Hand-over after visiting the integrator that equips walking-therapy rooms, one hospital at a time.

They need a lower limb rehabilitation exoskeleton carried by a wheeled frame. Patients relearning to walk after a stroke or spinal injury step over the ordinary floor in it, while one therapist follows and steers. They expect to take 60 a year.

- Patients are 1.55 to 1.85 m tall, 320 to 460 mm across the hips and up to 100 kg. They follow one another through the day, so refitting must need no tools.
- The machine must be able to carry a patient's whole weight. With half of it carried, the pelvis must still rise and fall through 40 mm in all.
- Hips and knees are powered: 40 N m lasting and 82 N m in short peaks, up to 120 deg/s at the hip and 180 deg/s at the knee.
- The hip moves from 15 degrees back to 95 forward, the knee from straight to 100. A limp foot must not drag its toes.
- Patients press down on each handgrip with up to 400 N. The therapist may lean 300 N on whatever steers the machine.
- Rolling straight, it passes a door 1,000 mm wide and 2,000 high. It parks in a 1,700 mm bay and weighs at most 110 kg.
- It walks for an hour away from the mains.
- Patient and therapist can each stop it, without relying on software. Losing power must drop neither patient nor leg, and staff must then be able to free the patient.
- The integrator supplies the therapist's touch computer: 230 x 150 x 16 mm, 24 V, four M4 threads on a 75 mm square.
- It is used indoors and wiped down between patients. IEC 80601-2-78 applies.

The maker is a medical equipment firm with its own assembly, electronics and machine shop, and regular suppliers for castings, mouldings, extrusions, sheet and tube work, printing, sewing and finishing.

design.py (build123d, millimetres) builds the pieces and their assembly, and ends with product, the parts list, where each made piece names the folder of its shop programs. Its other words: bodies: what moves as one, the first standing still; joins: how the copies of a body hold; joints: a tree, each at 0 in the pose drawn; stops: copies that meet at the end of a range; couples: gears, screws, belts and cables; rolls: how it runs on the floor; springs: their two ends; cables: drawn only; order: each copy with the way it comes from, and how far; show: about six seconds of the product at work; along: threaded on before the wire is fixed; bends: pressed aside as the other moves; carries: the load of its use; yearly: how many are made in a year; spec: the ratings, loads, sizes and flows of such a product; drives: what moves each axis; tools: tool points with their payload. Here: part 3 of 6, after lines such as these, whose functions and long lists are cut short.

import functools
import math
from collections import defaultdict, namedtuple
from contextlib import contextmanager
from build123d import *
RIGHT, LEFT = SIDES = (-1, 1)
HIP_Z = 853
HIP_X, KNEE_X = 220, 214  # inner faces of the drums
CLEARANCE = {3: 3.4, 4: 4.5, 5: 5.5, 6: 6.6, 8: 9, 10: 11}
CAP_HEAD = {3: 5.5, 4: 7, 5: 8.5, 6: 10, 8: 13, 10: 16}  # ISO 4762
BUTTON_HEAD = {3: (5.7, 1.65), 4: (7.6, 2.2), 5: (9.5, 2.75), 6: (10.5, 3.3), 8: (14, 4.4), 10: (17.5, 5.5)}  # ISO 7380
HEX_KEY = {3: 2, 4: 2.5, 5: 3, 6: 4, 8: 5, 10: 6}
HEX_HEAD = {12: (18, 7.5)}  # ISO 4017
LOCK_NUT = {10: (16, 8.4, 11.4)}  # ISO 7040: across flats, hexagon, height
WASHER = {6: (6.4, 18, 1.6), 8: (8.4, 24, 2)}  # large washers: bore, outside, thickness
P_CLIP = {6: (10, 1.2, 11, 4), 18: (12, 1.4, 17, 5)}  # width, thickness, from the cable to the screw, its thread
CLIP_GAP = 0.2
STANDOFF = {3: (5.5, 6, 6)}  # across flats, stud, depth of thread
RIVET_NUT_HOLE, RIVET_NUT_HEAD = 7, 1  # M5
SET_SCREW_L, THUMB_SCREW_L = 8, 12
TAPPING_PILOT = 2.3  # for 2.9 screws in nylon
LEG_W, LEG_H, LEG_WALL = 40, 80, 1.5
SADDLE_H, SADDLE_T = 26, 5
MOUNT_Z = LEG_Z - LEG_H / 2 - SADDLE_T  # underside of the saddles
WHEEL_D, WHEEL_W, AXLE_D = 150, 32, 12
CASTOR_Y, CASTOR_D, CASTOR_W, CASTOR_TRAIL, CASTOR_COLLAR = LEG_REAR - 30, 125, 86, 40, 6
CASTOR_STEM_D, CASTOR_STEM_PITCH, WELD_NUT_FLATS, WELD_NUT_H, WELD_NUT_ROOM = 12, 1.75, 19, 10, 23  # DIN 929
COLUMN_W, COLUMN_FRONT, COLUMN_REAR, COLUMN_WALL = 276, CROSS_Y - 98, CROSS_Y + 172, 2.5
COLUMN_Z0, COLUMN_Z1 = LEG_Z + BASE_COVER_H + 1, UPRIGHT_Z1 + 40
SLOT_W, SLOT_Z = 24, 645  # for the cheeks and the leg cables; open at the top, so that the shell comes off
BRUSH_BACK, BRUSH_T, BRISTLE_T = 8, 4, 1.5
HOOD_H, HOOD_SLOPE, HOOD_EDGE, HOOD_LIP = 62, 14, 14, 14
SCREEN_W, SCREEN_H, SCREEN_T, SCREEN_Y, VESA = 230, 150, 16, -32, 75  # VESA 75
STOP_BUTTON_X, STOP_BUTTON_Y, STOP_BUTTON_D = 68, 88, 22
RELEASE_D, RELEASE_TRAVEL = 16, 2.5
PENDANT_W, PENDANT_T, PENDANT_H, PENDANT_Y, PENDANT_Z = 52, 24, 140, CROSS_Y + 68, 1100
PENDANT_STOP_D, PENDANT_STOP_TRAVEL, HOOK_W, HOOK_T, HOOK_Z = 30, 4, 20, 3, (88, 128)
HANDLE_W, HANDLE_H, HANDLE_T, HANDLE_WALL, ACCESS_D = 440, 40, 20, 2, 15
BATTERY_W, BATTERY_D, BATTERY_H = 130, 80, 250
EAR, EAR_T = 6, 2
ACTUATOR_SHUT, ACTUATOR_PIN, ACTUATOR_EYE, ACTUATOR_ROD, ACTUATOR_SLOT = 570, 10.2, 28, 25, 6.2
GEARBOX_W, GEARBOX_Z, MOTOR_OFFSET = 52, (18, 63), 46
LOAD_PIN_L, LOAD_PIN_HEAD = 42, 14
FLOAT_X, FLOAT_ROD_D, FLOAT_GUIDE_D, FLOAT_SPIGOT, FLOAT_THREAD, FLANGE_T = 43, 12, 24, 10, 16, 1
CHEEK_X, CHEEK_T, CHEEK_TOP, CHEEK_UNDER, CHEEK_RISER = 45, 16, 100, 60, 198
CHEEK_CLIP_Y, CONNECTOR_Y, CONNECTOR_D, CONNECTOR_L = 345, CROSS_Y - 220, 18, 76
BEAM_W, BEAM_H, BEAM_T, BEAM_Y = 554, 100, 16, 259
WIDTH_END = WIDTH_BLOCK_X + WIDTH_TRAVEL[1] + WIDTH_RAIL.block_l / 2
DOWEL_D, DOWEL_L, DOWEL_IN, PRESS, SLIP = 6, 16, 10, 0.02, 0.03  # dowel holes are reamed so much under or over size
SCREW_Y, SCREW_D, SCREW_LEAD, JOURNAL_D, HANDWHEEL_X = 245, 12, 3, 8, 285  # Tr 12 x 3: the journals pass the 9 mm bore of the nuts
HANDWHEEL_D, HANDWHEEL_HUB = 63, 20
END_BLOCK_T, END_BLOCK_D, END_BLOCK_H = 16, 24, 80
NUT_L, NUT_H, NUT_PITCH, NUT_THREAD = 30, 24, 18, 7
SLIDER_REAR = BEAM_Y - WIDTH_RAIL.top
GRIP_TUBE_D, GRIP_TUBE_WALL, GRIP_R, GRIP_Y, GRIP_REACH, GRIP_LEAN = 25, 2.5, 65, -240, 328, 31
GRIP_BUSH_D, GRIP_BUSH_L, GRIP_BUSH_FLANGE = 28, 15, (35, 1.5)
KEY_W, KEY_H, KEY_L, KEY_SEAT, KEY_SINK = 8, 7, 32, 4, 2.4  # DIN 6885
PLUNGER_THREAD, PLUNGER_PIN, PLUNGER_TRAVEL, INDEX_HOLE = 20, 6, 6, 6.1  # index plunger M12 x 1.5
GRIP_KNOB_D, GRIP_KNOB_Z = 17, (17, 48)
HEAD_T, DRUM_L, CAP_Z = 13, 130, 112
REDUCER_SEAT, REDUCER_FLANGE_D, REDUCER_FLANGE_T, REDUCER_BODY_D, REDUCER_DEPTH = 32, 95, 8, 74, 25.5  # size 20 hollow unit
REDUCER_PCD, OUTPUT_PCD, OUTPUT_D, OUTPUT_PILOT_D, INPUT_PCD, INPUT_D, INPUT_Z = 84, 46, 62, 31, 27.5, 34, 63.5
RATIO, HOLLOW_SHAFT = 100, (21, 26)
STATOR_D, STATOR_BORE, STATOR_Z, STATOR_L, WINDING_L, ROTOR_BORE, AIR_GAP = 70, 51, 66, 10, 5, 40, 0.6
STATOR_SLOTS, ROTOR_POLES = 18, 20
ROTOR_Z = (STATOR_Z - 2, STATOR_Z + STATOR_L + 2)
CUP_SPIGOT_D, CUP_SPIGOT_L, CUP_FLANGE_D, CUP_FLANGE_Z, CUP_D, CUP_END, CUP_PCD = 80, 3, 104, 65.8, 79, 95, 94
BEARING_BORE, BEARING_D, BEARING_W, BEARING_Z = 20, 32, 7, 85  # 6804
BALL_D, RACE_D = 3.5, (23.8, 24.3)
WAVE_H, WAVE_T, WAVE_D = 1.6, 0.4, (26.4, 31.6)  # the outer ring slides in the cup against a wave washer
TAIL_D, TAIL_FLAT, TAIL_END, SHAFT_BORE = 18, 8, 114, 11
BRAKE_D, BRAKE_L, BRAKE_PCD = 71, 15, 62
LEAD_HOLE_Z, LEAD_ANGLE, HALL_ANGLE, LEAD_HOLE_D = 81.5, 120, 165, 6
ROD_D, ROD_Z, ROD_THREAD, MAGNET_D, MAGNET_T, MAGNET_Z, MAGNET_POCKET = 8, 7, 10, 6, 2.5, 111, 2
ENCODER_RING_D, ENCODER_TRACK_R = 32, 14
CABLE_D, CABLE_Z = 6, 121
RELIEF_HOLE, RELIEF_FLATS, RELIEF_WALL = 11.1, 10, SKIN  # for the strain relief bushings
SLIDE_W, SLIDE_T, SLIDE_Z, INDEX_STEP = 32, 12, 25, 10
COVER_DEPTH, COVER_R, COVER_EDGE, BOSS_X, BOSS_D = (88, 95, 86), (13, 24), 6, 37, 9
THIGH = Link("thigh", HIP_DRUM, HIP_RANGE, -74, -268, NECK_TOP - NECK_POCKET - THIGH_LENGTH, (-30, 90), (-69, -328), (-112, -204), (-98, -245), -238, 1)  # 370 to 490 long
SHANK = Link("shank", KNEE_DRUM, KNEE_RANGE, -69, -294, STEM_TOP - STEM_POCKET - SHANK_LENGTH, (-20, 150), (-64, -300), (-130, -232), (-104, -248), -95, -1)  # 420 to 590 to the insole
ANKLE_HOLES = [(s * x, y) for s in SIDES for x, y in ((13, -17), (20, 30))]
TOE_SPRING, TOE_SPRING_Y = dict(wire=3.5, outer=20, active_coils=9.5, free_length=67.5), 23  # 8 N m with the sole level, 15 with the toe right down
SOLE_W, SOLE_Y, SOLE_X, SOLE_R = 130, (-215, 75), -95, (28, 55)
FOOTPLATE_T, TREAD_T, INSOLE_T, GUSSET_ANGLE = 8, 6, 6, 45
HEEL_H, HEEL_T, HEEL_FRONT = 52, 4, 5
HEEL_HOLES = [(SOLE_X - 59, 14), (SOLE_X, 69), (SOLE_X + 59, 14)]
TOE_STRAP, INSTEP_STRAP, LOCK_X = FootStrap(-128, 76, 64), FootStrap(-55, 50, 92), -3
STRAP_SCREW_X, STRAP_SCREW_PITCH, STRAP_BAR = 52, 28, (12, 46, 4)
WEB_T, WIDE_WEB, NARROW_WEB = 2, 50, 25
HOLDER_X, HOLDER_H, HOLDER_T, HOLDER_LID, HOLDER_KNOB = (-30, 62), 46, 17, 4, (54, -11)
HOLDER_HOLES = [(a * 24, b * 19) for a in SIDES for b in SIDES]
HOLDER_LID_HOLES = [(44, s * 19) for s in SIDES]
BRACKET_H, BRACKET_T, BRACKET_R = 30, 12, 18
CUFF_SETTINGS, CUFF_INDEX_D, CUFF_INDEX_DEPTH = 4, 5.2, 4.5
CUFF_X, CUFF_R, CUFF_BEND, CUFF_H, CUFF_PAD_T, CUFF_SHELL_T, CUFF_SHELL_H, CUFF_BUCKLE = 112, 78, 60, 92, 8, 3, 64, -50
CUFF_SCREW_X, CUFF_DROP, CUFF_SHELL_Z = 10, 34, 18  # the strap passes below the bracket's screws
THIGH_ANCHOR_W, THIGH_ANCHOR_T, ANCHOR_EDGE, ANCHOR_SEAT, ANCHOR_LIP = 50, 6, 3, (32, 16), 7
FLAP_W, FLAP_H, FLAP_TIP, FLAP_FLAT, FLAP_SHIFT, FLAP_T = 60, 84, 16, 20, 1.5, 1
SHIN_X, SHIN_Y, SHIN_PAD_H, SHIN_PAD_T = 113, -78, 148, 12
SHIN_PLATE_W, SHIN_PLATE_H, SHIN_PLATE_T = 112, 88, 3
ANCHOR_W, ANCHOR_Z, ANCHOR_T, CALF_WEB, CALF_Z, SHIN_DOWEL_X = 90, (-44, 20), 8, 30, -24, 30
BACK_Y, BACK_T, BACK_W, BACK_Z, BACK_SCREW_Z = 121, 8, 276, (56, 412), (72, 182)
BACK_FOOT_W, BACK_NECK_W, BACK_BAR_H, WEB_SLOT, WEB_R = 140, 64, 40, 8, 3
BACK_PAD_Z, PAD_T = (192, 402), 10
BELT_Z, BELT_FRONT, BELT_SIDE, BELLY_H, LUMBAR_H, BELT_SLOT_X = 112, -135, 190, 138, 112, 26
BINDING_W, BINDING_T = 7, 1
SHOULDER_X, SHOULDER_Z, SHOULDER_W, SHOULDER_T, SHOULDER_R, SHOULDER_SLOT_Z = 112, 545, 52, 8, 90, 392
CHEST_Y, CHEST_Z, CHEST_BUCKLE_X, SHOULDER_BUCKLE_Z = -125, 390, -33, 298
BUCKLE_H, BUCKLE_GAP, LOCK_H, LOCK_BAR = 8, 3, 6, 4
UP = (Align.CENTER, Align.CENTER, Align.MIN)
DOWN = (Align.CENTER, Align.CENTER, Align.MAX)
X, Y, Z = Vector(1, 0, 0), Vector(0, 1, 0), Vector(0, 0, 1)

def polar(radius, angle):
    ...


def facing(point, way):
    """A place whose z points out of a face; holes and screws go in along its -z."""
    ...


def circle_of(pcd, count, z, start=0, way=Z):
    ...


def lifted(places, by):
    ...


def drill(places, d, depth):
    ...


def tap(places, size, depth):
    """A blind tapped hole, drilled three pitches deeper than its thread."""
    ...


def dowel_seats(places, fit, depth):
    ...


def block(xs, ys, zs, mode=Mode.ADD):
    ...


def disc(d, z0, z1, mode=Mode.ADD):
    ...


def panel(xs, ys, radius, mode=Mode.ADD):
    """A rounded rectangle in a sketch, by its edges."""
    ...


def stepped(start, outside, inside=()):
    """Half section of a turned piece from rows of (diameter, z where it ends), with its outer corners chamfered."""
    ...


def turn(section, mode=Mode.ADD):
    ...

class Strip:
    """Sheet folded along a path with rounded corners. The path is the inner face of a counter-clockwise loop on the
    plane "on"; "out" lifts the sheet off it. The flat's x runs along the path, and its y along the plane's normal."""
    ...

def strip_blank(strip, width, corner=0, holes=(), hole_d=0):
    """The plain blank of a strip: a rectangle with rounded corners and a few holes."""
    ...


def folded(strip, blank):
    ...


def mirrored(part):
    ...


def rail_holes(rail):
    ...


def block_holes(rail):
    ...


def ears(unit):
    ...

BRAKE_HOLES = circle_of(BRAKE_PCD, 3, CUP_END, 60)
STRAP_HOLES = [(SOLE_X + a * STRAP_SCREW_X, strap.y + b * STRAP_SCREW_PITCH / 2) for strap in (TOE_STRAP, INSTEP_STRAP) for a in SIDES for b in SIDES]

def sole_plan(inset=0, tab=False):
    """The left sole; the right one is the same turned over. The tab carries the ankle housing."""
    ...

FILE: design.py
def make_tread():
    with BuildPart() as tread:
        extrude(sole_plan(tab=True), TREAD_T / 2, both=True)
        for holes, d in (([*ANKLE_HOLES, (0, TOE_SPRING_Y)], 11), (HEEL_HOLES, 7), (STRAP_HOLES, 9)):  # room for the screws
            drill([Pos(*p, TREAD_T / 2) for p in holes], d, TREAD_T)
    return tread.part


def make_insole():
    with BuildPart() as insole:
        extrude(sole_plan(11.5), INSOLE_T / 2, both=True)
        with BuildSketch():
            for strap in (TOE_STRAP, INSTEP_STRAP):
                with Locations(*[(SOLE_X + s * SOLE_W / 2, strap.y) for s in SIDES]):
                    RectangleRounded(56, strap.width + 2, 1)
        extrude(amount=INSOLE_T, both=True, mode=Mode.SUBTRACT)
    return insole.part


def make_heel_cup():
    with BuildPart() as cup:
        extrude(sole_plan(), HEEL_H)
        extrude(sole_plan(HEEL_T), HEEL_H, mode=Mode.SUBTRACT)
        with Locations(*HEEL_HOLES):
            Cylinder(BOSS_D / 2, 12, align=UP)
        with BuildSketch(Plane.YZ):
            panel((HEEL_FRONT, SOLE_Y[1] + 40), (-HEEL_H, HEEL_H - 1), 30)
        extrude(amount=2 * SOLE_W, both=True, mode=Mode.INTERSECT)
        drill([facing((*p, 0), -Z) for p in HEEL_HOLES], TAPPING_PILOT, 10)
    return cup.part


STRAP_EDGE, STRAP_FOOT, ARCH_TOP, ARCH_R = SOLE_W / 2 - WEB_T, 24, 30, (3, 32, 36)
ARCH_FALL = STRAP_EDGE - ARCH_TOP  # the sides slope at 45 degrees


def foot_flap(strap):
    """Comes over the foot from its inner side, and carries the ladder-lock."""
    top = strap.height
    path = [(ARCH_TOP + ARCH_FALL / 2, top - ARCH_FALL / 2), (ARCH_TOP, top), (-ARCH_TOP, top), (-STRAP_EDGE, top - ARCH_FALL), (-STRAP_EDGE, WEB_T), (STRAP_FOOT - STRAP_EDGE, WEB_T)]
    return Strip(path, [ARCH_R[2], *ARCH_R[::-1]], WEB_T, Plane.XZ)


def foot_arch(strap):
    """Comes over the flap from the outer side; its narrow tail runs through the ladder-lock."""
    top, corner, over = strap.height + WEB_T, ARCH_TOP + WEB_T * math.tan(math.pi / 8), LOCK_BAR / 2 + 1.5
    lock = [(LOCK_X + s * over, top + z) for s, z in ((1, 0), (1, WEB_T + LOCK_H), (-1, WEB_T + LOCK_H), (-1, 0))]
    path = [(STRAP_EDGE - STRAP_FOOT, WEB_T), (STRAP_EDGE, WEB_T), (STRAP_EDGE, top + corner - STRAP_EDGE), (corner, top), *lock, (-corner, top), (-corner - ARCH_FALL, top - ARCH_FALL)]
    return Strip(path, [*ARCH_R[:2], ARCH_R[2] + WEB_T, 2 * WEB_T, WEB_T, WEB_T, 2 * WEB_T, ARCH_R[2] + WEB_T], WEB_T, Plane.XZ)


TOE_ARCH, INSTEP_ARCH = foot_arch(TOE_STRAP), foot_arch(INSTEP_STRAP)
TOE_FLAP, INSTEP_FLAP = foot_flap(TOE_STRAP), foot_flap(INSTEP_STRAP)


def strap_holes(strip, flat, side):
    return [strip.at(flat, (side * STRAP_SCREW_X, s * STRAP_SCREW_PITCH / 2, 0)) for s in SIDES]


def arch_blank(arch, strap):
    half = [(0, strap.width / 2), (arch.bends[1].end, strap.width / 2), (arch.bends[2].end, NARROW_WEB / 2), (arch.length, NARROW_WEB / 2)]
    with BuildSketch() as blank:
        Polygon(*[(x, -y) for x, y in half], *half[::-1], align=None)
        with Locations(*strap_holes(arch, 0, 1)):
            Circle(CLEARANCE[4] / 2, mode=Mode.SUBTRACT)
    return blank.sketch


def flap_blank(flap, strap):
    return strip_blank(flap, strap.width, 0, strap_holes(flap, -1, -1), CLEARANCE[4])


def blank_toe_strap():
    return arch_blank(TOE_ARCH, TOE_STRAP)


def blank_instep_strap():
    return arch_blank(INSTEP_ARCH, INSTEP_STRAP)


def blank_toe_flap():
    return flap_blank(TOE_FLAP, TOE_STRAP)


def blank_instep_flap():
    return flap_blank(INSTEP_FLAP, INSTEP_STRAP)


def make_toe_strap():
    return folded(TOE_ARCH, blank_toe_strap())


def make_instep_strap():
    return folded(INSTEP_ARCH, blank_instep_strap())


def make_toe_flap():
    return folded(TOE_FLAP, blank_toe_flap())


def make_instep_flap():
    return folded(INSTEP_FLAP, blank_instep_flap())


def make_strap_bar():
    """Clamps the end of a strap to the footplate."""
    width, length, thickness = STRAP_BAR
    with BuildPart() as bar:
        with BuildSketch():
            RectangleRounded(width, length, 4)
        extrude(amount=thickness)
        drill([Pos(0, s * STRAP_SCREW_PITCH / 2, thickness) for s in SIDES], 4, thickness)  # M4
    return bar.part


# ======================================================================== cuffs; the left ones, which turned over are the right ones
def make_cuff_holder():
    with BuildPart() as holder:
        with BuildSketch():
            panel(HOLDER_X, (-HOLDER_H / 2, HOLDER_H / 2), 3)
        extrude(amount=-HOLDER_T)
        block(HOLDER_X, (-BRACKET_H / 2 - 0.2, BRACKET_H / 2 + 0.2), (-HOLDER_T, BRACKET_T + 0.4 - HOLDER_T), Mode.SUBTRACT)
        drill([Pos(*p) for p in HOLDER_HOLES], CLEARANCE[4], HOLDER_T)
        drill([facing((HOLDER_KNOB[0], s * HOLDER_H / 2, HOLDER_KNOB[1]), Y * s) for s in SIDES], 5, (HOLDER_H - BRACKET_H) / 2)  # M5
        tap([facing((*p, -HOLDER_T), -Z) for p in HOLDER_LID_HOLES], 4, 11.5)
    return holder.part


def make_holder_lid():
    with BuildPart() as lid:
        with BuildSketch():
            panel(HOLDER_X, (-HOLDER_H / 2, HOLDER_H / 2), 3)
        extrude(amount=-HOLDER_LID)
        drill([Pos(*p) for p in HOLDER_HOLES + HOLDER_LID_HOLES], CLEARANCE[4], HOLDER_LID)
    return lid.part


def cuff_path(front=0, rear=0):
    """A polygon round the thigh that opens at the buckle; that side and the rear one stand off it by so much."""
    sides = [(CUFF_BUCKLE, front), (0, 0), (90, rear), (180, 0), (245, 0), (CUFF_BUCKLE + 360, front)]
    corners = []
    for (a, first), (b, second) in zip(sides, sides[1:]):
        turned = math.radians(b - a)
        corners.append(on_cuff(a, ((CUFF_R + second) - (CUFF_R + first) * math.cos(turned)) / math.sin(turned), first))
    return [on_cuff(CUFF_BUCKLE, 0.5, front), *corners, on_cuff(CUFF_BUCKLE, -2.5, front)]


def on_cuff(angle, along, out=0):
    return tuple(Vector(polar(CUFF_R + out, angle)) + Vector(polar(along, angle + 90)))[:2]


PAD_PATH, STRAP_PATH, CUFF_REAR_BEND = cuff_path(), cuff_path(2 * FLAP_T, THIGH_ANCHOR_T), CUFF_R - THIGH_ANCHOR_W / 2
CUFF_PAD = Strip(PAD_PATH, CUFF_BEND, CUFF_PAD_T, out=-CUFF_PAD_T)
CUFF_STRAP = Strip(STRAP_PATH, [CUFF_BEND, CUFF_REAR_BEND, CUFF_REAR_BEND, CUFF_BEND, CUFF_BEND], WEB_T)
CUFF_CHANNEL, ANCHOR_BACK = WEB_T + 0.2, CUFF_R + THIGH_ANCHOR_T

CUFF_SHELL = Strip([(CUFF_R, -6), *STRAP_PATH[2:4], (-CUFF_R, -6)], CUFF_REAR_BEND, CUFF_SHELL_T, out=CUFF_CHANNEL)
CUFF_REAR = ANCHOR_BACK + CUFF_CHANNEL + CUFF_SHELL_T
CUFF_HOLES = [facing((s * CUFF_SCREW_X, CUFF_REAR, 0), Y) for s in SIDES]
FLAP_TURN = math.degrees((FLAP_W - FLAP_FLAT - 4) / 2 / CUFF_BEND)
FLAP_SETBACK = CUFF_BEND * math.tan(math.radians(FLAP_TURN) / 2)
FLAP_HALF = [Vector(FLAP_FLAT / 2 + FLAP_SETBACK, 0) + Vector(polar(along, FLAP_TURN)) for along in (0, FLAP_SETBACK + 2)]
CUFF_FLAP = Strip([(-p.X, p.Y) for p in FLAP_HALF[::-1]] + [(p.X, p.Y) for p in FLAP_HALF], CUFF_BEND, FLAP_T)
THIGH_BRACKET = Strip([(HIP_X - HOLDER_T - CUFF_X, -35), (HIP_X - HOLDER_T - CUFF_X, CUFF_REAR), (-22, CUFF_REAR)], BRACKET_R, BRACKET_T)
SHIN_FRONT = SHIN_Y - ANCHOR_T - SHIN_PLATE_T
SHIN_DOWEL = facing((SHIN_DOWEL_X, SHIN_FRONT, 0), Y)
SHIN_BRACKET = Strip([(-13, SHIN_FRONT), (KNEE_X - HOLDER_T - SHIN_X, SHIN_FRONT), (KNEE_X - HOLDER_T - SHIN_X, 32)], BRACKET_R, BRACKET_T)
SHIN_CORNER, SHIN_WING, CALF_REAR = Vector(57, SHIN_Y), Vector(polar(1, 65)), 42


def wing(along, side=LEFT):
    point = SHIN_CORNER + SHIN_WING * along
    return side * point.X, point.Y


SHIN_PAD = Strip([wing(38, RIGHT), wing(0, RIGHT), wing(0), wing(38)], 30, SHIN_PAD_T, out=-SHIN_PAD_T)
CALF_CHANNEL = SHIN_Y - ANCHOR_T + WEB_T + 0.2
CALF_HALF = [wing((CALF_CHANNEL - SHIN_Y) / SHIN_WING.Y), wing(46), (56, CALF_REAR), (BUCKLE_GAP, CALF_REAR)]
CALF_STRAP = Strip([(-x, y) for x, y in CALF_HALF[::-1]] + CALF_HALF, [40, 20, 13, 13, 20, 40], WEB_T)


def blank_thigh_pad():
    return strip_blank(CUFF_PAD, CUFF_H)


def blank_thigh_strap():
    return strip_blank(CUFF_STRAP, WIDE_WEB)


def blank_cuff_shell():
    with BuildSketch() as blank:
        with Locations((CUFF_SHELL.length / 2, CUFF_SHELL_Z)):
            RectangleRounded(CUFF_SHELL.length, CUFF_SHELL_H, 16)
        with Locations((CUFF_SHELL.length / 2, CUFF_DROP)):
            RectangleRounded(*(size + 0.4 for size in ANCHOR_SEAT), 3.2, mode=Mode.SUBTRACT)
    return blank.sketch


def blank_cuff_flap():
    """Lies under the buckle, over the ends of the pad."""
    with BuildSketch() as blank:
        Polygon((0, -FLAP_H / 2), (FLAP_TIP, -FLAP_H / 2), (CUFF_FLAP.length, FLAP_H / 2 - FLAP_TIP), (CUFF_FLAP.length, FLAP_H / 2), (0, FLAP_H / 2), align=None)
        fillet(blank.vertices(), 7)
    return blank.sketch


def blank_thigh_bracket():
    return strip_blank(THIGH_BRACKET, BRACKET_H, 6)


def blank_shin_bracket():
    return strip_blank(SHIN_BRACKET, BRACKET_H, 7)


def blank_shin_pad():
    return strip_blank(SHIN_PAD, SHIN_PAD_H, 20)


def blank_calf_strap():
    return strip_blank(CALF_STRAP, CALF_WEB)


def make_thigh_pad():
    return folded(CUFF_PAD, blank_thigh_pad())


def make_thigh_strap():
    return folded(CUFF_STRAP, blank_thigh_strap())


def make_cuff_shell():
    """Only keeps the cuff open; it is shut in between anchor and bracket, and the drive's pull goes past it."""
    return folded(CUFF_SHELL, blank_cuff_shell())


def make_thigh_anchor():
    """The strap runs round its back, between seat and lip. The seat reaches through the shell and bears on the bracket."""
    inset, lip = ANCHOR_EDGE + 1, ANCHOR_SEAT[1] / 2 - CUFF_DROP
    with BuildPart() as anchor:
        with BuildSketch(Plane.XZ.offset(-ANCHOR_BACK)):
            panel((-THIGH_ANCHOR_W / 2, THIGH_ANCHOR_W / 2), (lip - ANCHOR_LIP - inset, CUFF_DROP + ANCHOR_SEAT[1] / 2 + inset), 3 + inset)
        extrude(amount=THIGH_ANCHOR_T)
        fillet(anchor.edges().group_by(Axis.Y)[-1], ANCHOR_EDGE)
        for z, size, y in ((CUFF_DROP, (THIGH_ANCHOR_W - 2 * inset, ANCHOR_SEAT[1]), ANCHOR_BACK + CUFF_CHANNEL), (CUFF_DROP, ANCHOR_SEAT, CUFF_REAR), (lip - ANCHOR_LIP / 2, (ANCHOR_SEAT[0], ANCHOR_LIP), CUFF_REAR)):
            with BuildSketch(Plane.XZ.offset(-y)), Locations((0, z)):
                RectangleRounded(*size, 3)
            extrude(amount=y - ANCHOR_BACK)
        drill([Pos(0, 0, CUFF_DROP) * hole for hole in CUFF_HOLES], 5, CUFF_REAR - CUFF_R)  # M5
    return anchor.part


def make_left_cuff_flap():
    return folded(CUFF_FLAP, blank_cuff_flap())


def make_right_cuff_flap():
    return mirrored(make_left_cuff_flap())


def index_holes(link, x):
    """The thumb screw drops into one of these; they are in both edges, as the bracket serves either leg."""
    return [facing((x + HOLDER_KNOB[1], link.cuff_way * (HOLDER_KNOB[0] - k * INDEX_STEP), s * BRACKET_H / 2), Z * s) for s in SIDES for k in range(CUFF_SETTINGS)]


def make_thigh_bracket():
    with BuildPart() as bracket:
        add(THIGH_BRACKET.fold(blank_thigh_bracket()))
        drill(index_holes(THIGH, HIP_X - CUFF_X), CUFF_INDEX_D, CUFF_INDEX_DEPTH)
        drill(lifted(CUFF_HOLES, BRACKET_T), CLEARANCE[5], BRACKET_T)
    return bracket.part


def make_shin_bracket():
    with BuildPart() as bracket:
        add(SHIN_BRACKET.fold(blank_shin_bracket()))
        drill(index_holes(SHANK, KNEE_X - SHIN_X), CUFF_INDEX_D, CUFF_INDEX_DEPTH)
        drill([facing((0, SHIN_FRONT, 0), Y)], CLEARANCE[6], BRACKET_T)
        dowel_seats([SHIN_DOWEL], -PRESS, DOWEL_L / 2)
    return bracket.part


def make_shin_plate():
    with BuildPart() as plate:
        with BuildSketch():
            RectangleRounded(SHIN_PLATE_W, SHIN_PLATE_H, 7)
        extrude(amount=SHIN_PLATE_T)
        drill([Pos(x, 0, SHIN_PLATE_T) for x in (0, SHIN_DOWEL_X)], CLEARANCE[6], SHIN_PLATE_T)
    return plate.part


def make_calf_anchor():
    """Lies behind the shin plate; the calf strap runs in its channel, between the two."""
    with BuildPart() as anchor:
        with BuildSketch(Plane.XZ.offset(-SHIN_Y)):
            panel((-ANCHOR_W / 2, ANCHOR_W / 2), ANCHOR_Z, 3)
        extrude(amount=ANCHOR_T)
        block((-ANCHOR_W, ANCHOR_W), (SHIN_FRONT, CALF_CHANNEL), (CALF_Z - CALF_WEB / 2 - 0.5, CALF_Z + CALF_WEB / 2 + 0.5), Mode.SUBTRACT)
        drill([facing((0, SHIN_Y, 0), Y)], 6, ANCHOR_T)  # M6
        dowel_seats([facing((s * SHIN_DOWEL_X, SHIN_Y - ANCHOR_T, 0), -Y) for s in SIDES], SLIP, ANCHOR_T)
    return anchor.part


def make_shin_pad():
    return folded(SHIN_PAD, blank_shin_pad())


def make_calf_strap():
    return folded(CALF_STRAP, blank_calf_strap())


# ======================================================================== back plate, belt and harness
BELT_ANGLES, BELT_RADII, BELT_REAR = (22, 55), (200, 60, 40, 90), BACK_Y - WEB_T
BELT_A = Vector(70, BELT_FRONT)
BELT_B = BELT_A + Vector(polar(97, BELT_ANGLES[0]))
BELT_C = Vector(BELT_SIDE, BELT_B.Y + (BELT_SIDE - BELT_B.X) * math.tan(math.radians(BELT_ANGLES[1])))
BELT_BUCKLE = 59  # along the belt from its first corner


def flank(along):
    return BELT_A + Vector(polar(along, BELT_ANGLES[0]))


def both_halves(points, front):
    """A counter-clockwise path from the points of its left half, across the front or the back."""
    left, right = [(p.X, p.Y) for p in points], [(-p.X, p.Y) for p in points[::-1]]
    return right + left if front else left + right


BELLY_PAD = Strip(both_halves([BELT_A, flank(79)], True), BELT_RADII[0], PAD_T, out=-PAD_T)
BINDING = Strip(both_halves([BELT_A, flank(79)], True), BELT_RADII[0], BINDING_T)
FRONT_BELT = Strip(both_halves([BELT_A, flank(BELT_BUCKLE - BUCKLE_GAP)], True), BELT_RADII[0], WEB_T)
BELT_THREADED = [Vector(BELT_SLOT_X - WEB_T / 2, y) for y in (BELT_REAR, BACK_Y + BACK_T)]  # through a slot, and on behind the back plate
REAR_RADII = (*BELT_RADII[1:], WEB_R + WEB_T, WEB_R)
REAR_BELT = Strip(both_halves([flank(BELT_BUCKLE + BUCKLE_GAP), BELT_B, BELT_C, Vector(BELT_SIDE, BELT_REAR), *BELT_THREADED], False), REAR_RADII + REAR_RADII[::-1], WEB_T)
LUMBAR_PAD = Strip(both_halves([Vector(BELT_SIDE, -40), Vector(BELT_SIDE, BELT_REAR)], False), BELT_RADII[3], PAD_T, out=-PAD_T)
BACK_HOLES = [facing((s * CHEEK_X, BACK_Y, z), -Y) for s in SIDES for z in BACK_SCREW_Z]
SHOULDER_CORNERS = [(BELT_REAR, SHOULDER_Z), (CHEST_Y, SHOULDER_Z)]
LOOP_BACK, LOOP_SEAM, LOOP_Z = BACK_Y + BACK_T + WEB_T, BACK_Y + WEB_T + 0.2, SHOULDER_SLOT_Z - WEB_T / 2
SHOULDER_LOOP = [(LOOP_SEAM, BACK_Z[1] + 42), (LOOP_SEAM, BACK_Z[1] + 12), (LOOP_BACK, BACK_Z[1] + 3), (LOOP_BACK, LOOP_Z), (BELT_REAR, LOOP_Z)]  # through its slot, and sewn back on itself
SHOULDER_STRAP = Strip([*SHOULDER_LOOP, *SHOULDER_CORNERS, (CHEST_Y, SHOULDER_BUCKLE_Z + BUCKLE_GAP)], [WEB_R + WEB_T] * 4 + [SHOULDER_R] * 2, WEB_T, Plane.YZ)
SHOULDER_PAD = Strip([(BELT_REAR, BACK_Z[1]), *SHOULDER_CORNERS, (CHEST_Y, SHOULDER_BUCKLE_Z)], SHOULDER_R, SHOULDER_T, Plane.YZ, -SHOULDER_T)
SIDE_CORNER = Vector(BELT_B.X + (CHEST_Y + WEB_T - BELT_B.Y) / math.tan(math.radians(BELT_ANGLES[1])), CHEST_Y + WEB_T)
SIDE_STRAP = Strip([(SHOULDER_X - 14, SIDE_CORNER.Y), tuple(SIDE_CORNER)[:2], tuple(SIDE_CORNER + Vector(polar(84, BELT_ANGLES[1])))[:2]], 20, WEB_T, out=WEB_T)
CHEST_STRAPS = {s: SHOULDER_X + NARROW_WEB / 2 - s * CHEST_BUCKLE_X - BUCKLE_GAP for s in SIDES}  # lengths


def make_back_plate():
    neck = BACK_Z[1] - BACK_BAR_H
    half = [(BACK_FOOT_W / 2, BACK_Z[0]), (BACK_FOOT_W / 2, CHEEK_RISER), (BACK_NECK_W / 2, neck), (BACK_W / 2, neck), (BACK_W / 2, BACK_Z[1])]
    with BuildPart() as plate:
        with BuildSketch(Plane.XZ.offset(-BACK_Y - BACK_T)) as face:
            Polygon(*half, *[(-x, z) for x, z in half[::-1]], align=None)
            fillet(face.vertices(), 16)
            with Locations(*[(s * BELT_SLOT_X, BELT_Z) for s in SIDES]):
                RectangleRounded(WEB_SLOT, WIDE_WEB + 1, 3, mode=Mode.SUBTRACT)
            with Locations(*[(s * SHOULDER_X, SHOULDER_SLOT_Z) for s in SIDES]):
                RectangleRounded(NARROW_WEB + 1, WEB_SLOT, 3, mode=Mode.SUBTRACT)
        extrude(amount=BACK_T)
        drill(BACK_HOLES, CLEARANCE[6], BACK_T)
    return plate.part


def make_back_pad():
    with BuildPart() as pad:
        with BuildSketch():
            RectangleRounded(BACK_FOOT_W, BACK_PAD_Z[1] - BACK_PAD_Z[0], 30)
        extrude(amount=PAD_T)
    return pad.part


def belly_outline(length):
    with BuildSketch() as blank:
        with BuildLine():
            edge = BELLY_H / 2
            Polyline((0, edge - 26), (0, 8 - edge))
            ThreePointArc((0, 8 - edge), (length / 2, -edge), (length, 8 - edge))
            Line((length, 8 - edge), (length, edge - 26))
            ThreePointArc((length, edge - 26), (length / 2, edge), (0, edge - 26))
        make_face()
        fillet(blank.vertices(), 32)
    return blank.sketch


def blank_belly_pad():
    return belly_outline(BELLY_PAD.length)


def binding_blank(up):
    """Only the front of the heat-bonded tape round the belly pad's edge, above or below the belt."""
    with BuildSketch() as blank:
        add(belly_outline(BINDING.length))
        offset(amount=-BINDING_W, mode=Mode.SUBTRACT)
        with Locations((BINDING.length / 2, up * (WIDE_WEB + BELLY_H + 1) / 2)):
            Rectangle(2 * BINDING.length, BELLY_H, mode=Mode.INTERSECT)
    return blank.sketch


def blank_lumbar_pad():
    return strip_blank(LUMBAR_PAD, LUMBAR_H, 45)


def blank_front_belt():
    return strip_blank(FRONT_BELT, WIDE_WEB)


def blank_rear_belt():
    return strip_blank(REAR_BELT, WIDE_WEB)


def blank_shoulder_strap():
    return strip_blank(SHOULDER_STRAP, NARROW_WEB)


def blank_shoulder_pad():
    with BuildSketch() as blank:
        add(strip_blank(SHOULDER_PAD, SHOULDER_W))
        fillet(blank.vertices().group_by(Axis.X)[-1], 22)
    return blank.sketch


def blank_side_strap():
    """Runs down from the shoulder buckle across the belt, and hangs below it."""
    top, end, wide = SHOULDER_BUCKLE_Z - BUCKLE_GAP, SIDE_STRAP.length, NARROW_WEB + 3
    with BuildSketch() as blank:
        Polygon((0, top), (end - wide, BELT_Z - 40), (end - wide, -15), (end, -15), (end, BELT_Z - 40), (wide, top), align=None)
    return blank.sketch


def make_belly_pad():
    return folded(BELLY_PAD, blank_belly_pad())


def make_upper_binding():
    return folded(BINDING, binding_blank(1))


def make_lower_binding():
    return folded(BINDING, binding_blank(-1))


def make_lumbar_pad():
    return folded(LUMBAR_PAD, blank_lumbar_pad())


def make_front_belt():
    return folded(FRONT_BELT, blank_front_belt())


def make_rear_belt():
    return folded(REAR_BELT, blank_rear_belt())


def make_shoulder_strap():
    return folded(SHOULDER_STRAP, blank_shoulder_strap())


def make_shoulder_pad():
    return folded(SHOULDER_PAD, blank_shoulder_pad())


def make_left_side_strap():
    return folded(SIDE_STRAP, blank_side_strap())


def make_right_side_strap():
    return mirrored(make_left_side_strap())


def chest_strap(side):
    with BuildPart() as strap:
        Box(CHEST_STRAPS[side], NARROW_WEB, WEB_T, align=UP)
    return strap.part


def make_right_chest_strap():
    return chest_strap(RIGHT)


def make_left_chest_strap():
    return chest_strap(LEFT)


# ======================================================================== standard parts
def hexagon(across, z0, z1, mode=Mode.ADD):
    with BuildSketch(Plane.XY.offset(z0)) as outline:
        RegularPolygon(across / 2, 6, major_radius=False)
    extrude(outline.sketch, z1 - z0, mode=mode)


def dome(across, high, z0=0):
    """A spherical cap in a part."""
    radius = (across**2 / 4 + high**2) / (2 * high)
    with Locations((0, 0, z0)):
        Sphere(radius, arc_size1=math.degrees(math.asin(1 - high / radius)), align=UP)


def make_cap_screw(d, length):
    with BuildPart() as screw:
        turn(stepped(-length, [(d, 0), (CAP_HEAD[d], d)]))
        hexagon(d * 0.8, d / 2, d, Mode.SUBTRACT)
    return screw.part


def make_button_screw(d, length):
    with BuildPart() as screw:
        disc(d, -length, 0)
        dome(*BUTTON_HEAD[d])
        hexagon(HEX_KEY[d], BUTTON_HEAD[d][1] * 0.4, d, Mode.SUBTRACT)
    return screw.part


def make_tapping_screw(length):
    with BuildPart() as screw:
        turn([(0, -length), (0.3, -length), (1.45, 2.3 - length), (1.45, 0), (2.75, 0), (2.75, 1.4), (1.8, 2.4), (0, 2.4)])
    return screw.part


def make_hex_bolt(d, length):
    with BuildPart() as bolt:
        disc(d, -length, 0)
        hexagon(HEX_HEAD[d][0], 0, HEX_HEAD[d][1])
    return bolt.part


def make_set_screw():
    with BuildPart() as screw:
        turn(stepped(-SET_SCREW_L, [(5, 0)]))
        hexagon(2.5, -2, 0, Mode.SUBTRACT)
    return screw.part


def make_lock_nut(d):
    across, high, whole = LOCK_NUT[d]
    with BuildPart() as nut:
        hexagon(across, 0, high)
        disc(across * 0.94, high, whole)
        disc(d, 0, whole, Mode.SUBTRACT)
    return nut.part


def make_rivet_nut():
    with BuildPart() as nut:
        turn(stepped(-12, [(RIVET_NUT_HOLE, 0), (10, RIVET_NUT_HEAD)], [(5, -6.5), (5.6, RIVET_NUT_HEAD)]))
    return nut.part


def make_washer(d):
    bore, outside, thickness = WASHER[d]
    return make_ring(bore, outside, 0, thickness)


def make_grip_key():
    with BuildPart() as key:
        with BuildSketch():
            SlotOverall(KEY_L, KEY_W)
        extrude(amount=KEY_H)
        drill([Pos(0, 0, KEY_H)], CLEARANCE[3], KEY_H)
        drill([Pos(0, 0, KEY_H)], 6, KEY_SINK)
    return key.part


def make_strain_relief():
    with BuildPart() as bushing:
        waist = RELIEF_HOLE / 2 - 0.1
        turn([(0, -9), (waist - 0.8, -9), (waist + 0.6, -RELIEF_WALL - 0.1), (waist, -RELIEF_WALL - 0.1), (waist, 0), (0, 0)])
        Box(2 * RELIEF_HOLE, RELIEF_FLATS - 0.2, 30, mode=Mode.INTERSECT)
        with BuildSketch():
            Circle(RELIEF_HOLE / 2 + 1.5)
            Rectangle(2 * RELIEF_HOLE, RELIEF_FLATS + 2.4, mode=Mode.INTERSECT)
        extrude(amount=6)
        disc(CABLE_D, -9, 6, Mode.SUBTRACT)
        block((-RELIEF_HOLE, RELIEF_HOLE), (-0.15, 0.15), (-9, 0), Mode.SUBTRACT)
    return bushing.part


def make_cable_gland():
    with BuildPart() as gland:
        disc(12, -8, 5.5)
        hexagon(15, 0, 3.5)
        turn([(0, 5.5), (8.4, 5.5), (8.4, 16), (6, 22), (0, 22)])
        disc(5.5, -8, 22, Mode.SUBTRACT)
    return gland.part


def make_gland_nut():
    with BuildPart() as nut:
        hexagon(18, 0, 6)
        disc(12, 0, 6, Mode.SUBTRACT)
    return nut.part


def make_dome_nut():
    with BuildPart() as nut:
        hexagon(HEX_HEAD[12][0], 0, 9.6)
        disc(17.1, 9.6, 15.45)
        dome(17.1, 8.55, 15.45)
        disc(12, 0, 14.4, Mode.SUBTRACT)
    return nut.part


def make_ring(bore, outside, z0, z1):
    """Washers, spacers, bearing rings and ring magnets."""
    with BuildPart() as ring:
        disc(outside, z0, z1)
        disc(bore, z0, z1, Mode.SUBTRACT)
    return ring.part


def make_dowel(d, length):
    with BuildPart() as pin:
        turn(stepped(0, [(d, length)]))
    return pin.part


def make_standoff(d, length):
    across, stud, depth = STANDOFF[d]
    with BuildPart() as standoff:
        with BuildSketch():
            RegularPolygon(across / 2, 6, major_radius=False, rotation=30)
        extrude(amount=length)
        disc(d, -stud, 0)
        disc(d, length - depth, length, Mode.SUBTRACT)
    return standoff.part


def make_thumb_screw():
    with BuildPart() as screw:
        turn(stepped(-THUMB_SCREW_L, [(5, 0), (10, 7.5), (20, 11.5)]))
        with Locations((0, 0, 9.5)), PolarLocations(10, 30):
            Box(0.8, 0.8, 4, rotation=(0, 0, 45), mode=Mode.SUBTRACT)
    return screw.part


def make_bush(bore, length, flange):
    with BuildPart() as bush:
        turn(stepped(FLANGE_T - length, [(bore + 2, 0), (flange, FLANGE_T)], [(bore + 0.06, FLANGE_T)]))
    return bush.part


def make_grip_bush():
    with BuildPart() as bush:
        turn(stepped(-GRIP_BUSH_L, [(GRIP_BUSH_D, 0), GRIP_BUSH_FLANGE], [(GRIP_TUBE_D + 0.15, GRIP_BUSH_FLANGE[1])]))
    return bush.part


def make_wave_washer():
    wave = (WAVE_H - WAVE_T) / 2
    rims = [Edge.make_spline([(*polar(d / 2, a), wave + polar(wave, 3 * a)[0]) for a in range(0, 360, 10)], periodic=True) for d in WAVE_D]
    with BuildPart() as washer:
        extrude(Face.make_surface_from_curves(*rims), WAVE_T, dir=Z)
    return washer.part


def make_weld_nut():
    with BuildPart() as nut:
        hexagon(WELD_NUT_FLATS, 0, WELD_NUT_H)
        disc(CASTOR_STEM_D, 0, WELD_NUT_H, Mode.SUBTRACT)
    return nut.part


def clip_seat(d):
    return 2 * P_CLIP[d][1] + CLIP_GAP


def make_p_clip(d):
    """The cable runs along y, over the origin."""
    width, t, reach, size = P_CLIP[d]
    loop, bend, upper, end = d / 2 + t / 2, 1 + t / 2, clip_seat(d) - t / 2, reach + width / 2
    fall = math.degrees(math.asin((d / 2 + t - upper - bend) / (loop + bend)))
    knee = polar(loop + bend, fall)[0]
    with BuildPart() as clip:
        with BuildLine(Plane.XZ) as path:
            Line((end, t / 2), (0, t / 2))
            CenterArc((0, d / 2 + t), loop, -90, -270 - fall)
            CenterArc((knee, upper + bend), bend, 180 - fall, 90 + fall)
            Line((knee, upper), (end, upper))
        with BuildSketch(Plane((end, 0, t / 2), x_dir=Y, z_dir=-X)):
            Rectangle(width, t)
        sweep(path=path.line)
        drill([Pos(reach, 0, clip_seat(d))], CLEARANCE[size] - 0.15, clip_seat(d))
        fillet(clip.edges().filter_by(Axis.Z).group_by(Axis.X)[-1], 0.4 * width)
    return clip.part


def make_leg_connector():
    """Plug and socket as one piece."""
    half = [(CABLE_D / 2 + 2, CONNECTOR_L / 2), (CONNECTOR_D / 2, CONNECTOR_L / 2 - 14)]
    with BuildPart() as connector:
        turn([(0, CONNECTOR_L / 2), *half, *[(r, -z) for r, z in half[::-1]], (0, -CONNECTOR_L / 2)])
    return connector.part


def make_brush_strip():
    """Its bristles close a slot of the front shell; they are drawn parted where cheek and cable pass."""
    with BuildPart() as brush:
        block((SLOT_W / 2, SLOT_W / 2 + BRUSH_BACK), (-BRUSH_T / 2, BRUSH_T / 2), (SLOT_Z, COLUMN_Z1 - HOOD_LIP))
        for heights in ((SLOT_Z, HIP_Z - BEAM_H / 2 - 2 * CABLE_D), (HIP_Z + CHEEK_TOP + 1, COLUMN_Z1 - HOOD_LIP)):
            block((-SLOT_W / 2, SLOT_W / 2), (-BRISTLE_T / 2, BRISTLE_T / 2), heights)
    return brush.part


def make_cable_bush():
    with BuildPart() as bush:
        turn(stepped(-5.5, [(LEAD_HOLE_D, 0), (LEAD_HOLE_D + 2.5, 1)], [(LEAD_HOLE_D - 1.6, 1)]))
    return bush.part


def make_hole_plug():
    with BuildPart() as plug:
        r, barb = ACCESS_D / 2, -COLUMN_WALL
        turn([(r - 1.2, -6), (r - 0.5, -6), (r + 0.4, barb), (r - 0.05, barb), (r - 0.05, 0), (r - 1.2, 0)])
        dome(ACCESS_D + 3, 1.6)
    return plug.part


def make_plunger_body():
    with BuildPart() as body:
        turn(stepped(-PLUNGER_THREAD, [(12, 0)]))
        hexagon(14, 0, 7)
        disc(PLUNGER_PIN + 0.06, -PLUNGER_THREAD, 7, Mode.SUBTRACT)
    return body.part


def make_grip_plunger_body():
    with BuildPart() as body:
        turn(stepped(-PLUNGER_THREAD, [(12, 0)]))
        hexagon(21, 0, 7)
        hexagon(17, 7, GRIP_KNOB_Z[0])
        disc(PLUNGER_PIN + 0.06, -PLUNGER_THREAD, GRIP_KNOB_Z[0], Mode.SUBTRACT)
    return body.part


def make_grip_plunger_pin():
    with BuildPart() as pin:
        turn(stepped(-PLUNGER_THREAD - PLUNGER_TRAVEL, [(PLUNGER_PIN, GRIP_KNOB_Z[0] + 0.3), (GRIP_KNOB_D, GRIP_KNOB_Z[1] - 6), (GRIP_KNOB_D + 6, GRIP_KNOB_Z[1])]))
    return pin.part


def make_plunger_pin():
    with BuildPart() as pin:
        turn(stepped(-PLUNGER_THREAD - PLUNGER_TRAVEL, [(PLUNGER_PIN, 9)]))
        with BuildSketch(Plane.XZ):
            with BuildLine():
                neck = Spline((7.75, 7.3), (11.75, 20.5), tangents=((-0.1, 1), (1, 0.9)))
                rim = ThreePointArc(neck @ 1, (12.5, 22.9), (11.6, 25.5))
                crown = Spline(rim @ 1, (0, 31.3), tangents=((-0.6, 0.5), (-1, 0)))
                Polyline(crown @ 1, (0, 7.3), neck @ 0)
            make_face()
        revolve(axis=Axis.Z)
    return pin.part


# ---- joint drive; the reducer is drawn from its seat with the output up, the motor from the end of its stack
REDUCER_PLACE, MOTOR_PLACE = Pos(0, 0, REDUCER_SEAT) * Rot(180, 0, 0), Pos(0, 0, STATOR_Z)
OUTPUT_FACE, INPUT_END = REDUCER_SEAT - HEAD_T, REDUCER_SEAT - INPUT_Z
OUTPUT_THREADS, INPUT_THREADS = circle_of(OUTPUT_PCD, 8, OUTPUT_FACE), circle_of(INPUT_PCD, 6, INPUT_END, way=-Z)


def make_reducer_housing():
    with BuildPart() as case:
        turn(stepped(-REDUCER_DEPTH, [(REDUCER_BODY_D, 0), (REDUCER_FLANGE_D, REDUCER_FLANGE_T), (REDUCER_BODY_D, OUTPUT_FACE - 1)], [(HOLLOW_SHAFT[1] + 0.9, 2), (OUTPUT_D + 0.9, OUTPUT_FACE - 1)]))
        drill(circle_of(REDUCER_PCD, 12, REDUCER_FLANGE_T), 3.5, REDUCER_FLANGE_T)
        drill(circle_of(REDUCER_BODY_D - 10, 6, -REDUCER_DEPTH, 30, -Z), 5.2, 2)
    return case.part


def make_reducer_output():
    with BuildPart() as flange:
        turn(stepped(2.3, [(OUTPUT_D, OUTPUT_FACE)], [(HOLLOW_SHAFT[1] + 0.9, OUTPUT_FACE - 1), (OUTPUT_PILOT_D, OUTPUT_FACE)]))
        drill(OUTPUT_THREADS, 4, 6)
    return flange.part


def make_reducer_input():
    with BuildPart() as shaft:
        turn(stepped(INPUT_END, [(INPUT_D, -REDUCER_DEPTH - 0.4), (HOLLOW_SHAFT[1], OUTPUT_FACE + 1)], [(HOLLOW_SHAFT[0], OUTPUT_FACE + 1)]))
        drill(INPUT_THREADS, 3, 4.5)
    return shaft.part


def bearing_ring(bore, outside, play, mode):
    """The balls are drawn as a ring that belongs to the outer race."""
    with BuildPart() as race:
        add(make_ring(bore, outside, 0, BEARING_W))
        with Locations((0, 0, BEARING_W / 2)):
            Torus((BEARING_BORE + BEARING_D) / 4, BALL_D / 2 + play, mode=mode)
    return race.part


def make_bearing_inner_ring():
    return bearing_ring(BEARING_BORE, RACE_D[0], 0.03, Mode.SUBTRACT)


def make_bearing_outer_ring():
    return bearing_ring(RACE_D[1], BEARING_D, 0, Mode.ADD)


def make_stator():
    with BuildPart() as stack:
        add(make_ring(STATOR_BORE, STATOR_D, 0, STATOR_L))
        with PolarLocations(STATOR_BORE / 2, STATOR_SLOTS):
            Box(2.4, 1.2, STATOR_L, align=UP, mode=Mode.SUBTRACT)
    return stack.part


def make_windings():
    with BuildPart() as windings:
        for z in (-WINDING_L, STATOR_L):
            add(make_ring(STATOR_BORE + 2.6, STATOR_D - 4, z, z + WINDING_L))
        ends = windings.edges().filter_by(GeomType.CIRCLE).group_by(Axis.Z)
        chamfer(ends[0] + ends[-1], 1.5)
        with Locations((0, 0, -WINDING_L), (0, 0, STATOR_L + WINDING_L)), PolarLocations(STATOR_D / 2 - 5, STATOR_SLOTS):
            Box(9, 1, 1.5 * WINDING_L, mode=Mode.SUBTRACT)
    return windings.part


def make_rotor():
    with BuildPart() as rotor:
        add(make_ring(ROTOR_BORE, STATOR_BORE - 2 * AIR_GAP, ROTOR_Z[0] - STATOR_Z, ROTOR_Z[1] - STATOR_Z))
        with Locations((0, 0, STATOR_L / 2)), PolarLocations(STATOR_BORE / 2 - AIR_GAP, ROTOR_POLES):
            Box(5.4, 0.5, ROTOR_Z[1] - ROTOR_Z[0], mode=Mode.SUBTRACT)
    return rotor.part


def d_bore(z0, z1):
    with BuildSketch(Plane.XY.offset(z0)) as bore:
        Circle(TAIL_D / 2)
        with Locations((TAIL_FLAT + 0.02, 0)):
            Rectangle(TAIL_D, TAIL_D, align=(Align.MIN, Align.CENTER), mode=Mode.SUBTRACT)
    extrude(bore.sketch, z1 - z0, mode=Mode.SUBTRACT)


def make_brake_body():
    with BuildPart() as brake:
        turn(stepped(CUP_END, [(BRAKE_D, CUP_END + 2), (BRAKE_D - 2, CUP_END + 6.4), (BRAKE_D, CUP_END + BRAKE_L)],
                     [(28, CUP_END + 2), (54, CUP_END + 4.4), (28, CUP_END + BRAKE_L)]))
        drill(lifted(BRAKE_HOLES, BRAKE_L), CLEARANCE[3], BRAKE_L)
    return brake.part


def make_brake_disc():
    with BuildPart() as rotor:
        disc(26, CUP_END + 0.5, CUP_END + BRAKE_L + 1)
        disc(52, CUP_END + 2.2, CUP_END + 4.2)
        d_bore(CUP_END, TAIL_END)
    return rotor.part


def make_encoder_ring():
    with BuildPart() as ring:
        disc(ENCODER_RING_D, CUP_END + BRAKE_L + 1, TAIL_END)
        d_bore(CUP_END, TAIL_END)
    return ring.part


def make_magnet():
    with BuildPart() as magnet:
        disc(MAGNET_D, 0, MAGNET_T)
    return magnet.part


# ---- guides, screw and actuator
def rail_section(rail, play=0):
    w, n, h = rail.width / 2 + play, rail.waist / 2 + play, rail.height
    half = [(w, 0), (w, h * 0.45), (n, h * 0.58), (n, h * 0.68), (w, h * 0.8), (w, h * 0.95 + play), (w - h * 0.05, h + play)]
    return Plane.YZ * Face(Wire.make_polygon(half + [(-y, z) for y, z in half[::-1]]))


def make_rail(rail):
    with BuildPart() as bar:
        extrude(rail_section(rail), rail.length / 2, both=True)
        holes = [Pos(x, 0, rail.height) for x in rail_holes(rail)]
        drill(holes, rail.hole, rail.height)
        drill(holes, rail.head, rail.sink)
    return bar.part


def make_rail_block(rail):
    with BuildPart() as runner:
        block((-rail.block_l * 0.33, rail.block_l * 0.33), (-rail.block_w / 2, rail.block_w / 2), (rail.gap, rail.top))
        block((-rail.block_l / 2, rail.block_l / 2), (0.6 - rail.block_w / 2, rail.block_w / 2 - 0.6), (rail.gap, rail.top - 1.2))
        extrude(rail_section(rail, 0.1), rail.block_l, both=True, mode=Mode.SUBTRACT)
        drill([Pos(*hole, rail.top) for hole in block_holes(rail)], rail.thread, rail.deep)
    return runner.part


def make_width_screw():
    """Right-hand thread on one half and left-hand on the other; along z."""
    shoulder, end = WIDTH_END - FLANGE_T - 0.1, WIDTH_END + END_BLOCK_T
    with BuildPart() as screw:
        turn(stepped(-end, [(JOURNAL_D - 0.02, -shoulder), (SCREW_D, shoulder), (JOURNAL_D - 0.02, HANDWHEEL_X + HANDWHEEL_HUB)]))
        block((JOURNAL_D / 2 - 1, JOURNAL_D), (-JOURNAL_D, JOURNAL_D), (HANDWHEEL_X, HANDWHEEL_X + HANDWHEEL_HUB), Mode.SUBTRACT)
    return screw.part


NUT_HOLES = [facing((s * NUT_PITCH / 2, SLIDER_REAR - SCREW_Y, 0), -Y) for s in SIDES]


def make_width_nut():
    with BuildPart() as nut:
        block((-NUT_L / 2, NUT_L / 2), (SLIDER_REAR - SCREW_Y, NUT_H / 2 - 1), (-NUT_H / 2, NUT_H / 2))
        drill([facing((NUT_L / 2, 0, 0), X)], SCREW_D + 0.1, NUT_L)
        drill(NUT_HOLES, 4, NUT_THREAD)
    return nut.part


SET_SCREW = facing((JOURNAL_D / 2 - 1 + SET_SCREW_L, 0, HANDWHEEL_HUB / 2), X)


def make_handwheel():
    with BuildPart() as wheel:
        with BuildSketch(Plane.XY.offset(HANDWHEEL_HUB)) as star:
            Circle(HANDWHEEL_D / 2)
            with PolarLocations(HANDWHEEL_D / 2 + 4, 7):
                Circle(10, mode=Mode.SUBTRACT)
            fillet(star.vertices(), 3)
        extrude(amount=14)
        fillet(wheel.edges().group_by(Axis.Z)[-1], 2)
        disc(26, 0, HANDWHEEL_HUB)
        disc(JOURNAL_D, 0, HANDWHEEL_HUB, Mode.SUBTRACT)
        drill([SET_SCREW * Pos(0, 0, 2)], 5, SET_SCREW_L + 2)
    return wheel.part

def make_actuator_housing():
    """About its rear pin, which lies along y; the motor is at the front."""
    with BuildPart() as housing:
        with BuildSketch(Plane.XY.offset(GEARBOX_Z[0])):
            with Locations((0, -MOTOR_OFFSET / 2)):
                SlotCenterToCenter(MOTOR_OFFSET, GEARBOX_W, rotation=90)
        extrude(amount=GEARBOX_Z[1] - GEARBOX_Z[0])
        fillet(housing.edges().filter_by(Axis.Z, reverse=True), 2.5)
        block((-ACTUATOR_EYE / 2, ACTUATOR_EYE / 2), (-ACTUATOR_EYE / 2, ACTUATOR_EYE / 2), (0, GEARBOX_Z[0]))
        Cylinder(ACTUATOR_EYE / 2, ACTUATOR_EYE, rotation=(90, 0, 0))
        drill([facing((0, ACTUATOR_EYE / 2, 0), Y)], ACTUATOR_PIN, ACTUATOR_EYE)
        block((-ACTUATOR_EYE, ACTUATOR_EYE), (-ACTUATOR_SLOT / 2, ACTUATOR_SLOT / 2), (-16, 12), Mode.SUBTRACT)
        turn(stepped(GEARBOX_Z[1], [(38, ACTUATOR_SHUT - 36), (41, ACTUATOR_SHUT - 22)]))
        disc(ACTUATOR_ROD + 0.3, GEARBOX_Z[1] - 2, ACTUATOR_SHUT, Mode.SUBTRACT)
        with BuildSketch(Plane((-GEARBOX_W / 2, -MOTOR_OFFSET, sum(GEARBOX_Z) / 2), z_dir=-X)):  # socket for the hand key
            RegularPolygon(3, 6, major_radius=False)
        extrude(amount=-10, mode=Mode.SUBTRACT)
    return housing.part


def make_load_pin():
    with BuildPart() as pin:
        turn(stepped(-LOAD_PIN_L, [(10, 0)]))
        hexagon(16, 0, LOAD_PIN_HEAD)
    return pin.part


def make_actuator_motor():
    with BuildPart() as motor:
        with Locations((0, -MOTOR_OFFSET, GEARBOX_Z[1])):
            Cylinder(21, 92, align=UP)
        fillet(motor.edges().group_by(Axis.Z)[-1], 3)
    return motor.part


def make_actuator_rod():
    with BuildPart() as rod:
        turn(stepped(GEARBOX_Z[1] - ACTUATOR_SHUT, [(ACTUATOR_ROD, ACTUATOR_ROD / 2)]))
        drill([facing((0, ACTUATOR_ROD, 0), Y)], ACTUATOR_PIN, 2 * ACTUATOR_ROD)
    return rod.part


# ---- wheels
def make_tyre():
    with BuildPart() as tyre:
        add(make_ring(WHEEL_D - 30, WHEEL_D, -WHEEL_W / 2, WHEEL_W / 2))
        fillet(tyre.edges().filter_by(GeomType.CIRCLE).group_by(SortBy.RADIUS)[-1], 11)
    return tyre.part


def make_wheel_centre():
    rim, hub = WHEEL_D / 2 - 15, AXLE_D / 2 + 3.05
    half = [(hub, LEG_W / 2 - 0.3), (20, LEG_W / 2 - 0.3), (24, 10), (rim - 8, 10), (rim - 4, WHEEL_W / 2), (rim, WHEEL_W / 2)]
    with BuildPart() as centre:
        turn(half + [(r, -z) for r, z in half[::-1]])
    return centre.part


CASTOR_DROP = MOUNT_Z - CASTOR_D / 2
CASTOR_STEM_L = SADDLE_T + WELD_NUT_H


def make_castor_stem():
    with BuildPart() as stem:
        hexagon(27, -CASTOR_COLLAR, 0)
        disc(16, -45, 0)
        disc(CASTOR_STEM_D, 0, CASTOR_STEM_L)
    return stem.part


def make_castor_body():
    with BuildPart() as body:
        with BuildSketch(Plane.YZ) as side:
            with Locations((CASTOR_TRAIL, -CASTOR_DROP)):
                Circle(CASTOR_D / 2 - 8)
            panel((-20, CASTOR_TRAIL), (-CASTOR_DROP, -24), 14)
            panel((CASTOR_TRAIL + 20, CASTOR_TRAIL + 88), (34 - CASTOR_DROP, 42 - CASTOR_DROP), 3.5)  # brake pedal
        extrude(amount=16, both=True)
        disc(38, -33, -CASTOR_COLLAR - 0.1)
        disc(16.1, -45.1, 0, Mode.SUBTRACT)
        drill([facing((20, CASTOR_TRAIL, -CASTOR_DROP), X)], AXLE_D + 0.1, 40)
    return body.part


def make_castor_wheels():
    with BuildPart() as pair:
        for side in SIDES:
            disc(CASTOR_D, *sorted((side * 16.3, side * CASTOR_W / 2)))
        fillet(pair.edges().filter_by(GeomType.CIRCLE), 8)
        disc(AXLE_D, -20, 20)
    return pair.part


# ---- electrics
def make_battery():
    with BuildPart() as pack:
        Box(BATTERY_W, BATTERY_D, BATTERY_H, align=UP)
        fillet(pack.edges(), 6)
    return pack.part


def make_unit(unit):
    with BuildPart() as case:
        Box(unit.w, unit.h, unit.d, align=UP)
        fillet(case.edges().filter_by(Axis.Z), 2)
        Box(unit.w + 4 * EAR, 12, EAR_T, align=UP)
        drill([Pos(*ear, EAR_T) for ear in ears(unit)], CLEARANCE[4], EAR_T)
    return case.part


VESA_HOLES = [facing((a * VESA / 2, b * VESA / 2, 0), -Z) for a in SIDES for b in SIDES]


def make_screen():
    with BuildPart() as screen:
        with BuildSketch():
            RectangleRounded(SCREEN_W, SCREEN_H, 12)
        extrude(amount=SCREEN_T)
        fillet(screen.edges().group_by(Axis.Z)[-1], 2)
        with BuildSketch(Plane.XY.offset(SCREEN_T)):
            RectangleRounded(SCREEN_W - 20, SCREEN_H - 20, 2)
        extrude(amount=-0.6, mode=Mode.SUBTRACT)
        drill(VESA_HOLES, 4, 8)
    return screen.part


def make_pendant():
    """Its hook hangs it on a grip tube, by the wearer's hand."""
    hook = (PENDANT_T / 2, PENDANT_T / 2 + GRIP_TUBE_D + 1)
    with BuildPart() as pendant:
        with BuildSketch():
            RectangleRounded(PENDANT_W, PENDANT_T, 8)
        extrude(amount=PENDANT_H)
        fillet(pendant.edges().group_by(Axis.Z)[-1], 7)
        with Locations(*[(x, -PENDANT_T / 2, z) for x in (-10, 10) for z in (78, 100)], (0, -PENDANT_T / 2, 120)):
            Cylinder(6, 3, rotation=(90, 0, 0))
        with BuildSketch(Plane.YZ):
            panel((0, hook[1] + HOOK_T), HOOK_Z, HOOK_T - 1)
            panel(hook, (0, HOOK_Z[1] - HOOK_T), GRIP_TUBE_D / 2, Mode.SUBTRACT)
        extrude(amount=HOOK_W / 2, both=True)
        disc(PENDANT_T - 2, PENDANT_H - 7, PENDANT_H + 4)  # collar of the stop button
        disc(14.3, PENDANT_H - 0.2 - PENDANT_STOP_TRAVEL, PENDANT_H + 4, Mode.SUBTRACT)
    return pendant.part


def make_pendant_stop():
    with BuildPart() as head:
        disc(PENDANT_STOP_D, 4.2 + PENDANT_STOP_TRAVEL, 21)
        fillet(head.edges().group_by(Axis.Z)[-1], 6)
        disc(14, 0, 10)
    return head.part


def make_stop_body():
    with BuildPart() as body:
        turn(stepped(-13, [(STOP_BUTTON_D, 0), (29.5, 11)]))
        disc(18.3, 5, 11, Mode.SUBTRACT)
    return body.part


def make_stop_head():
    with BuildPart() as head:
        disc(40, 20, 39)
        fillet(head.edges().group_by(Axis.Z)[-1], 9)
        disc(18, 10.2, 20)
    return head.part


def make_stop_nut():
    with BuildPart() as nut:
        add(make_ring(STOP_BUTTON_D, 29, -8, -2))
        drill(circle_of(29, 12, -2), 2.9, 6)
    return nut.part


def make_stop_contacts():
    with BuildPart() as contacts:
        block((-14.75, 14.75), (-14.75, 14.75), (-19, -13))
        block((-9.85, 9.85), (-19, 19), (-47, -19))
    return contacts.part


def make_release_body():
    with BuildPart() as body:
        turn(stepped(-26, [(RELEASE_D - 2, -15), (RELEASE_D, 0), (RELEASE_D + 2, 2)]))
        disc(12.2, -0.6 - RELEASE_TRAVEL, 2, Mode.SUBTRACT)
        with Locations((-4, 0, -26), (4, 0, -26)):
            Box(0.5, 2.8, 7, align=DOWN)
    return body.part


def make_release_button():
    with BuildPart() as button:
        disc(12, -0.5, 2.3)
    return button.part


def make_release_nut():
    with BuildPart() as nut:
        hexagon(18, -5, -2)
        disc(RELEASE_D + 0.08, -5, -2, Mode.SUBTRACT)
    return nut.part
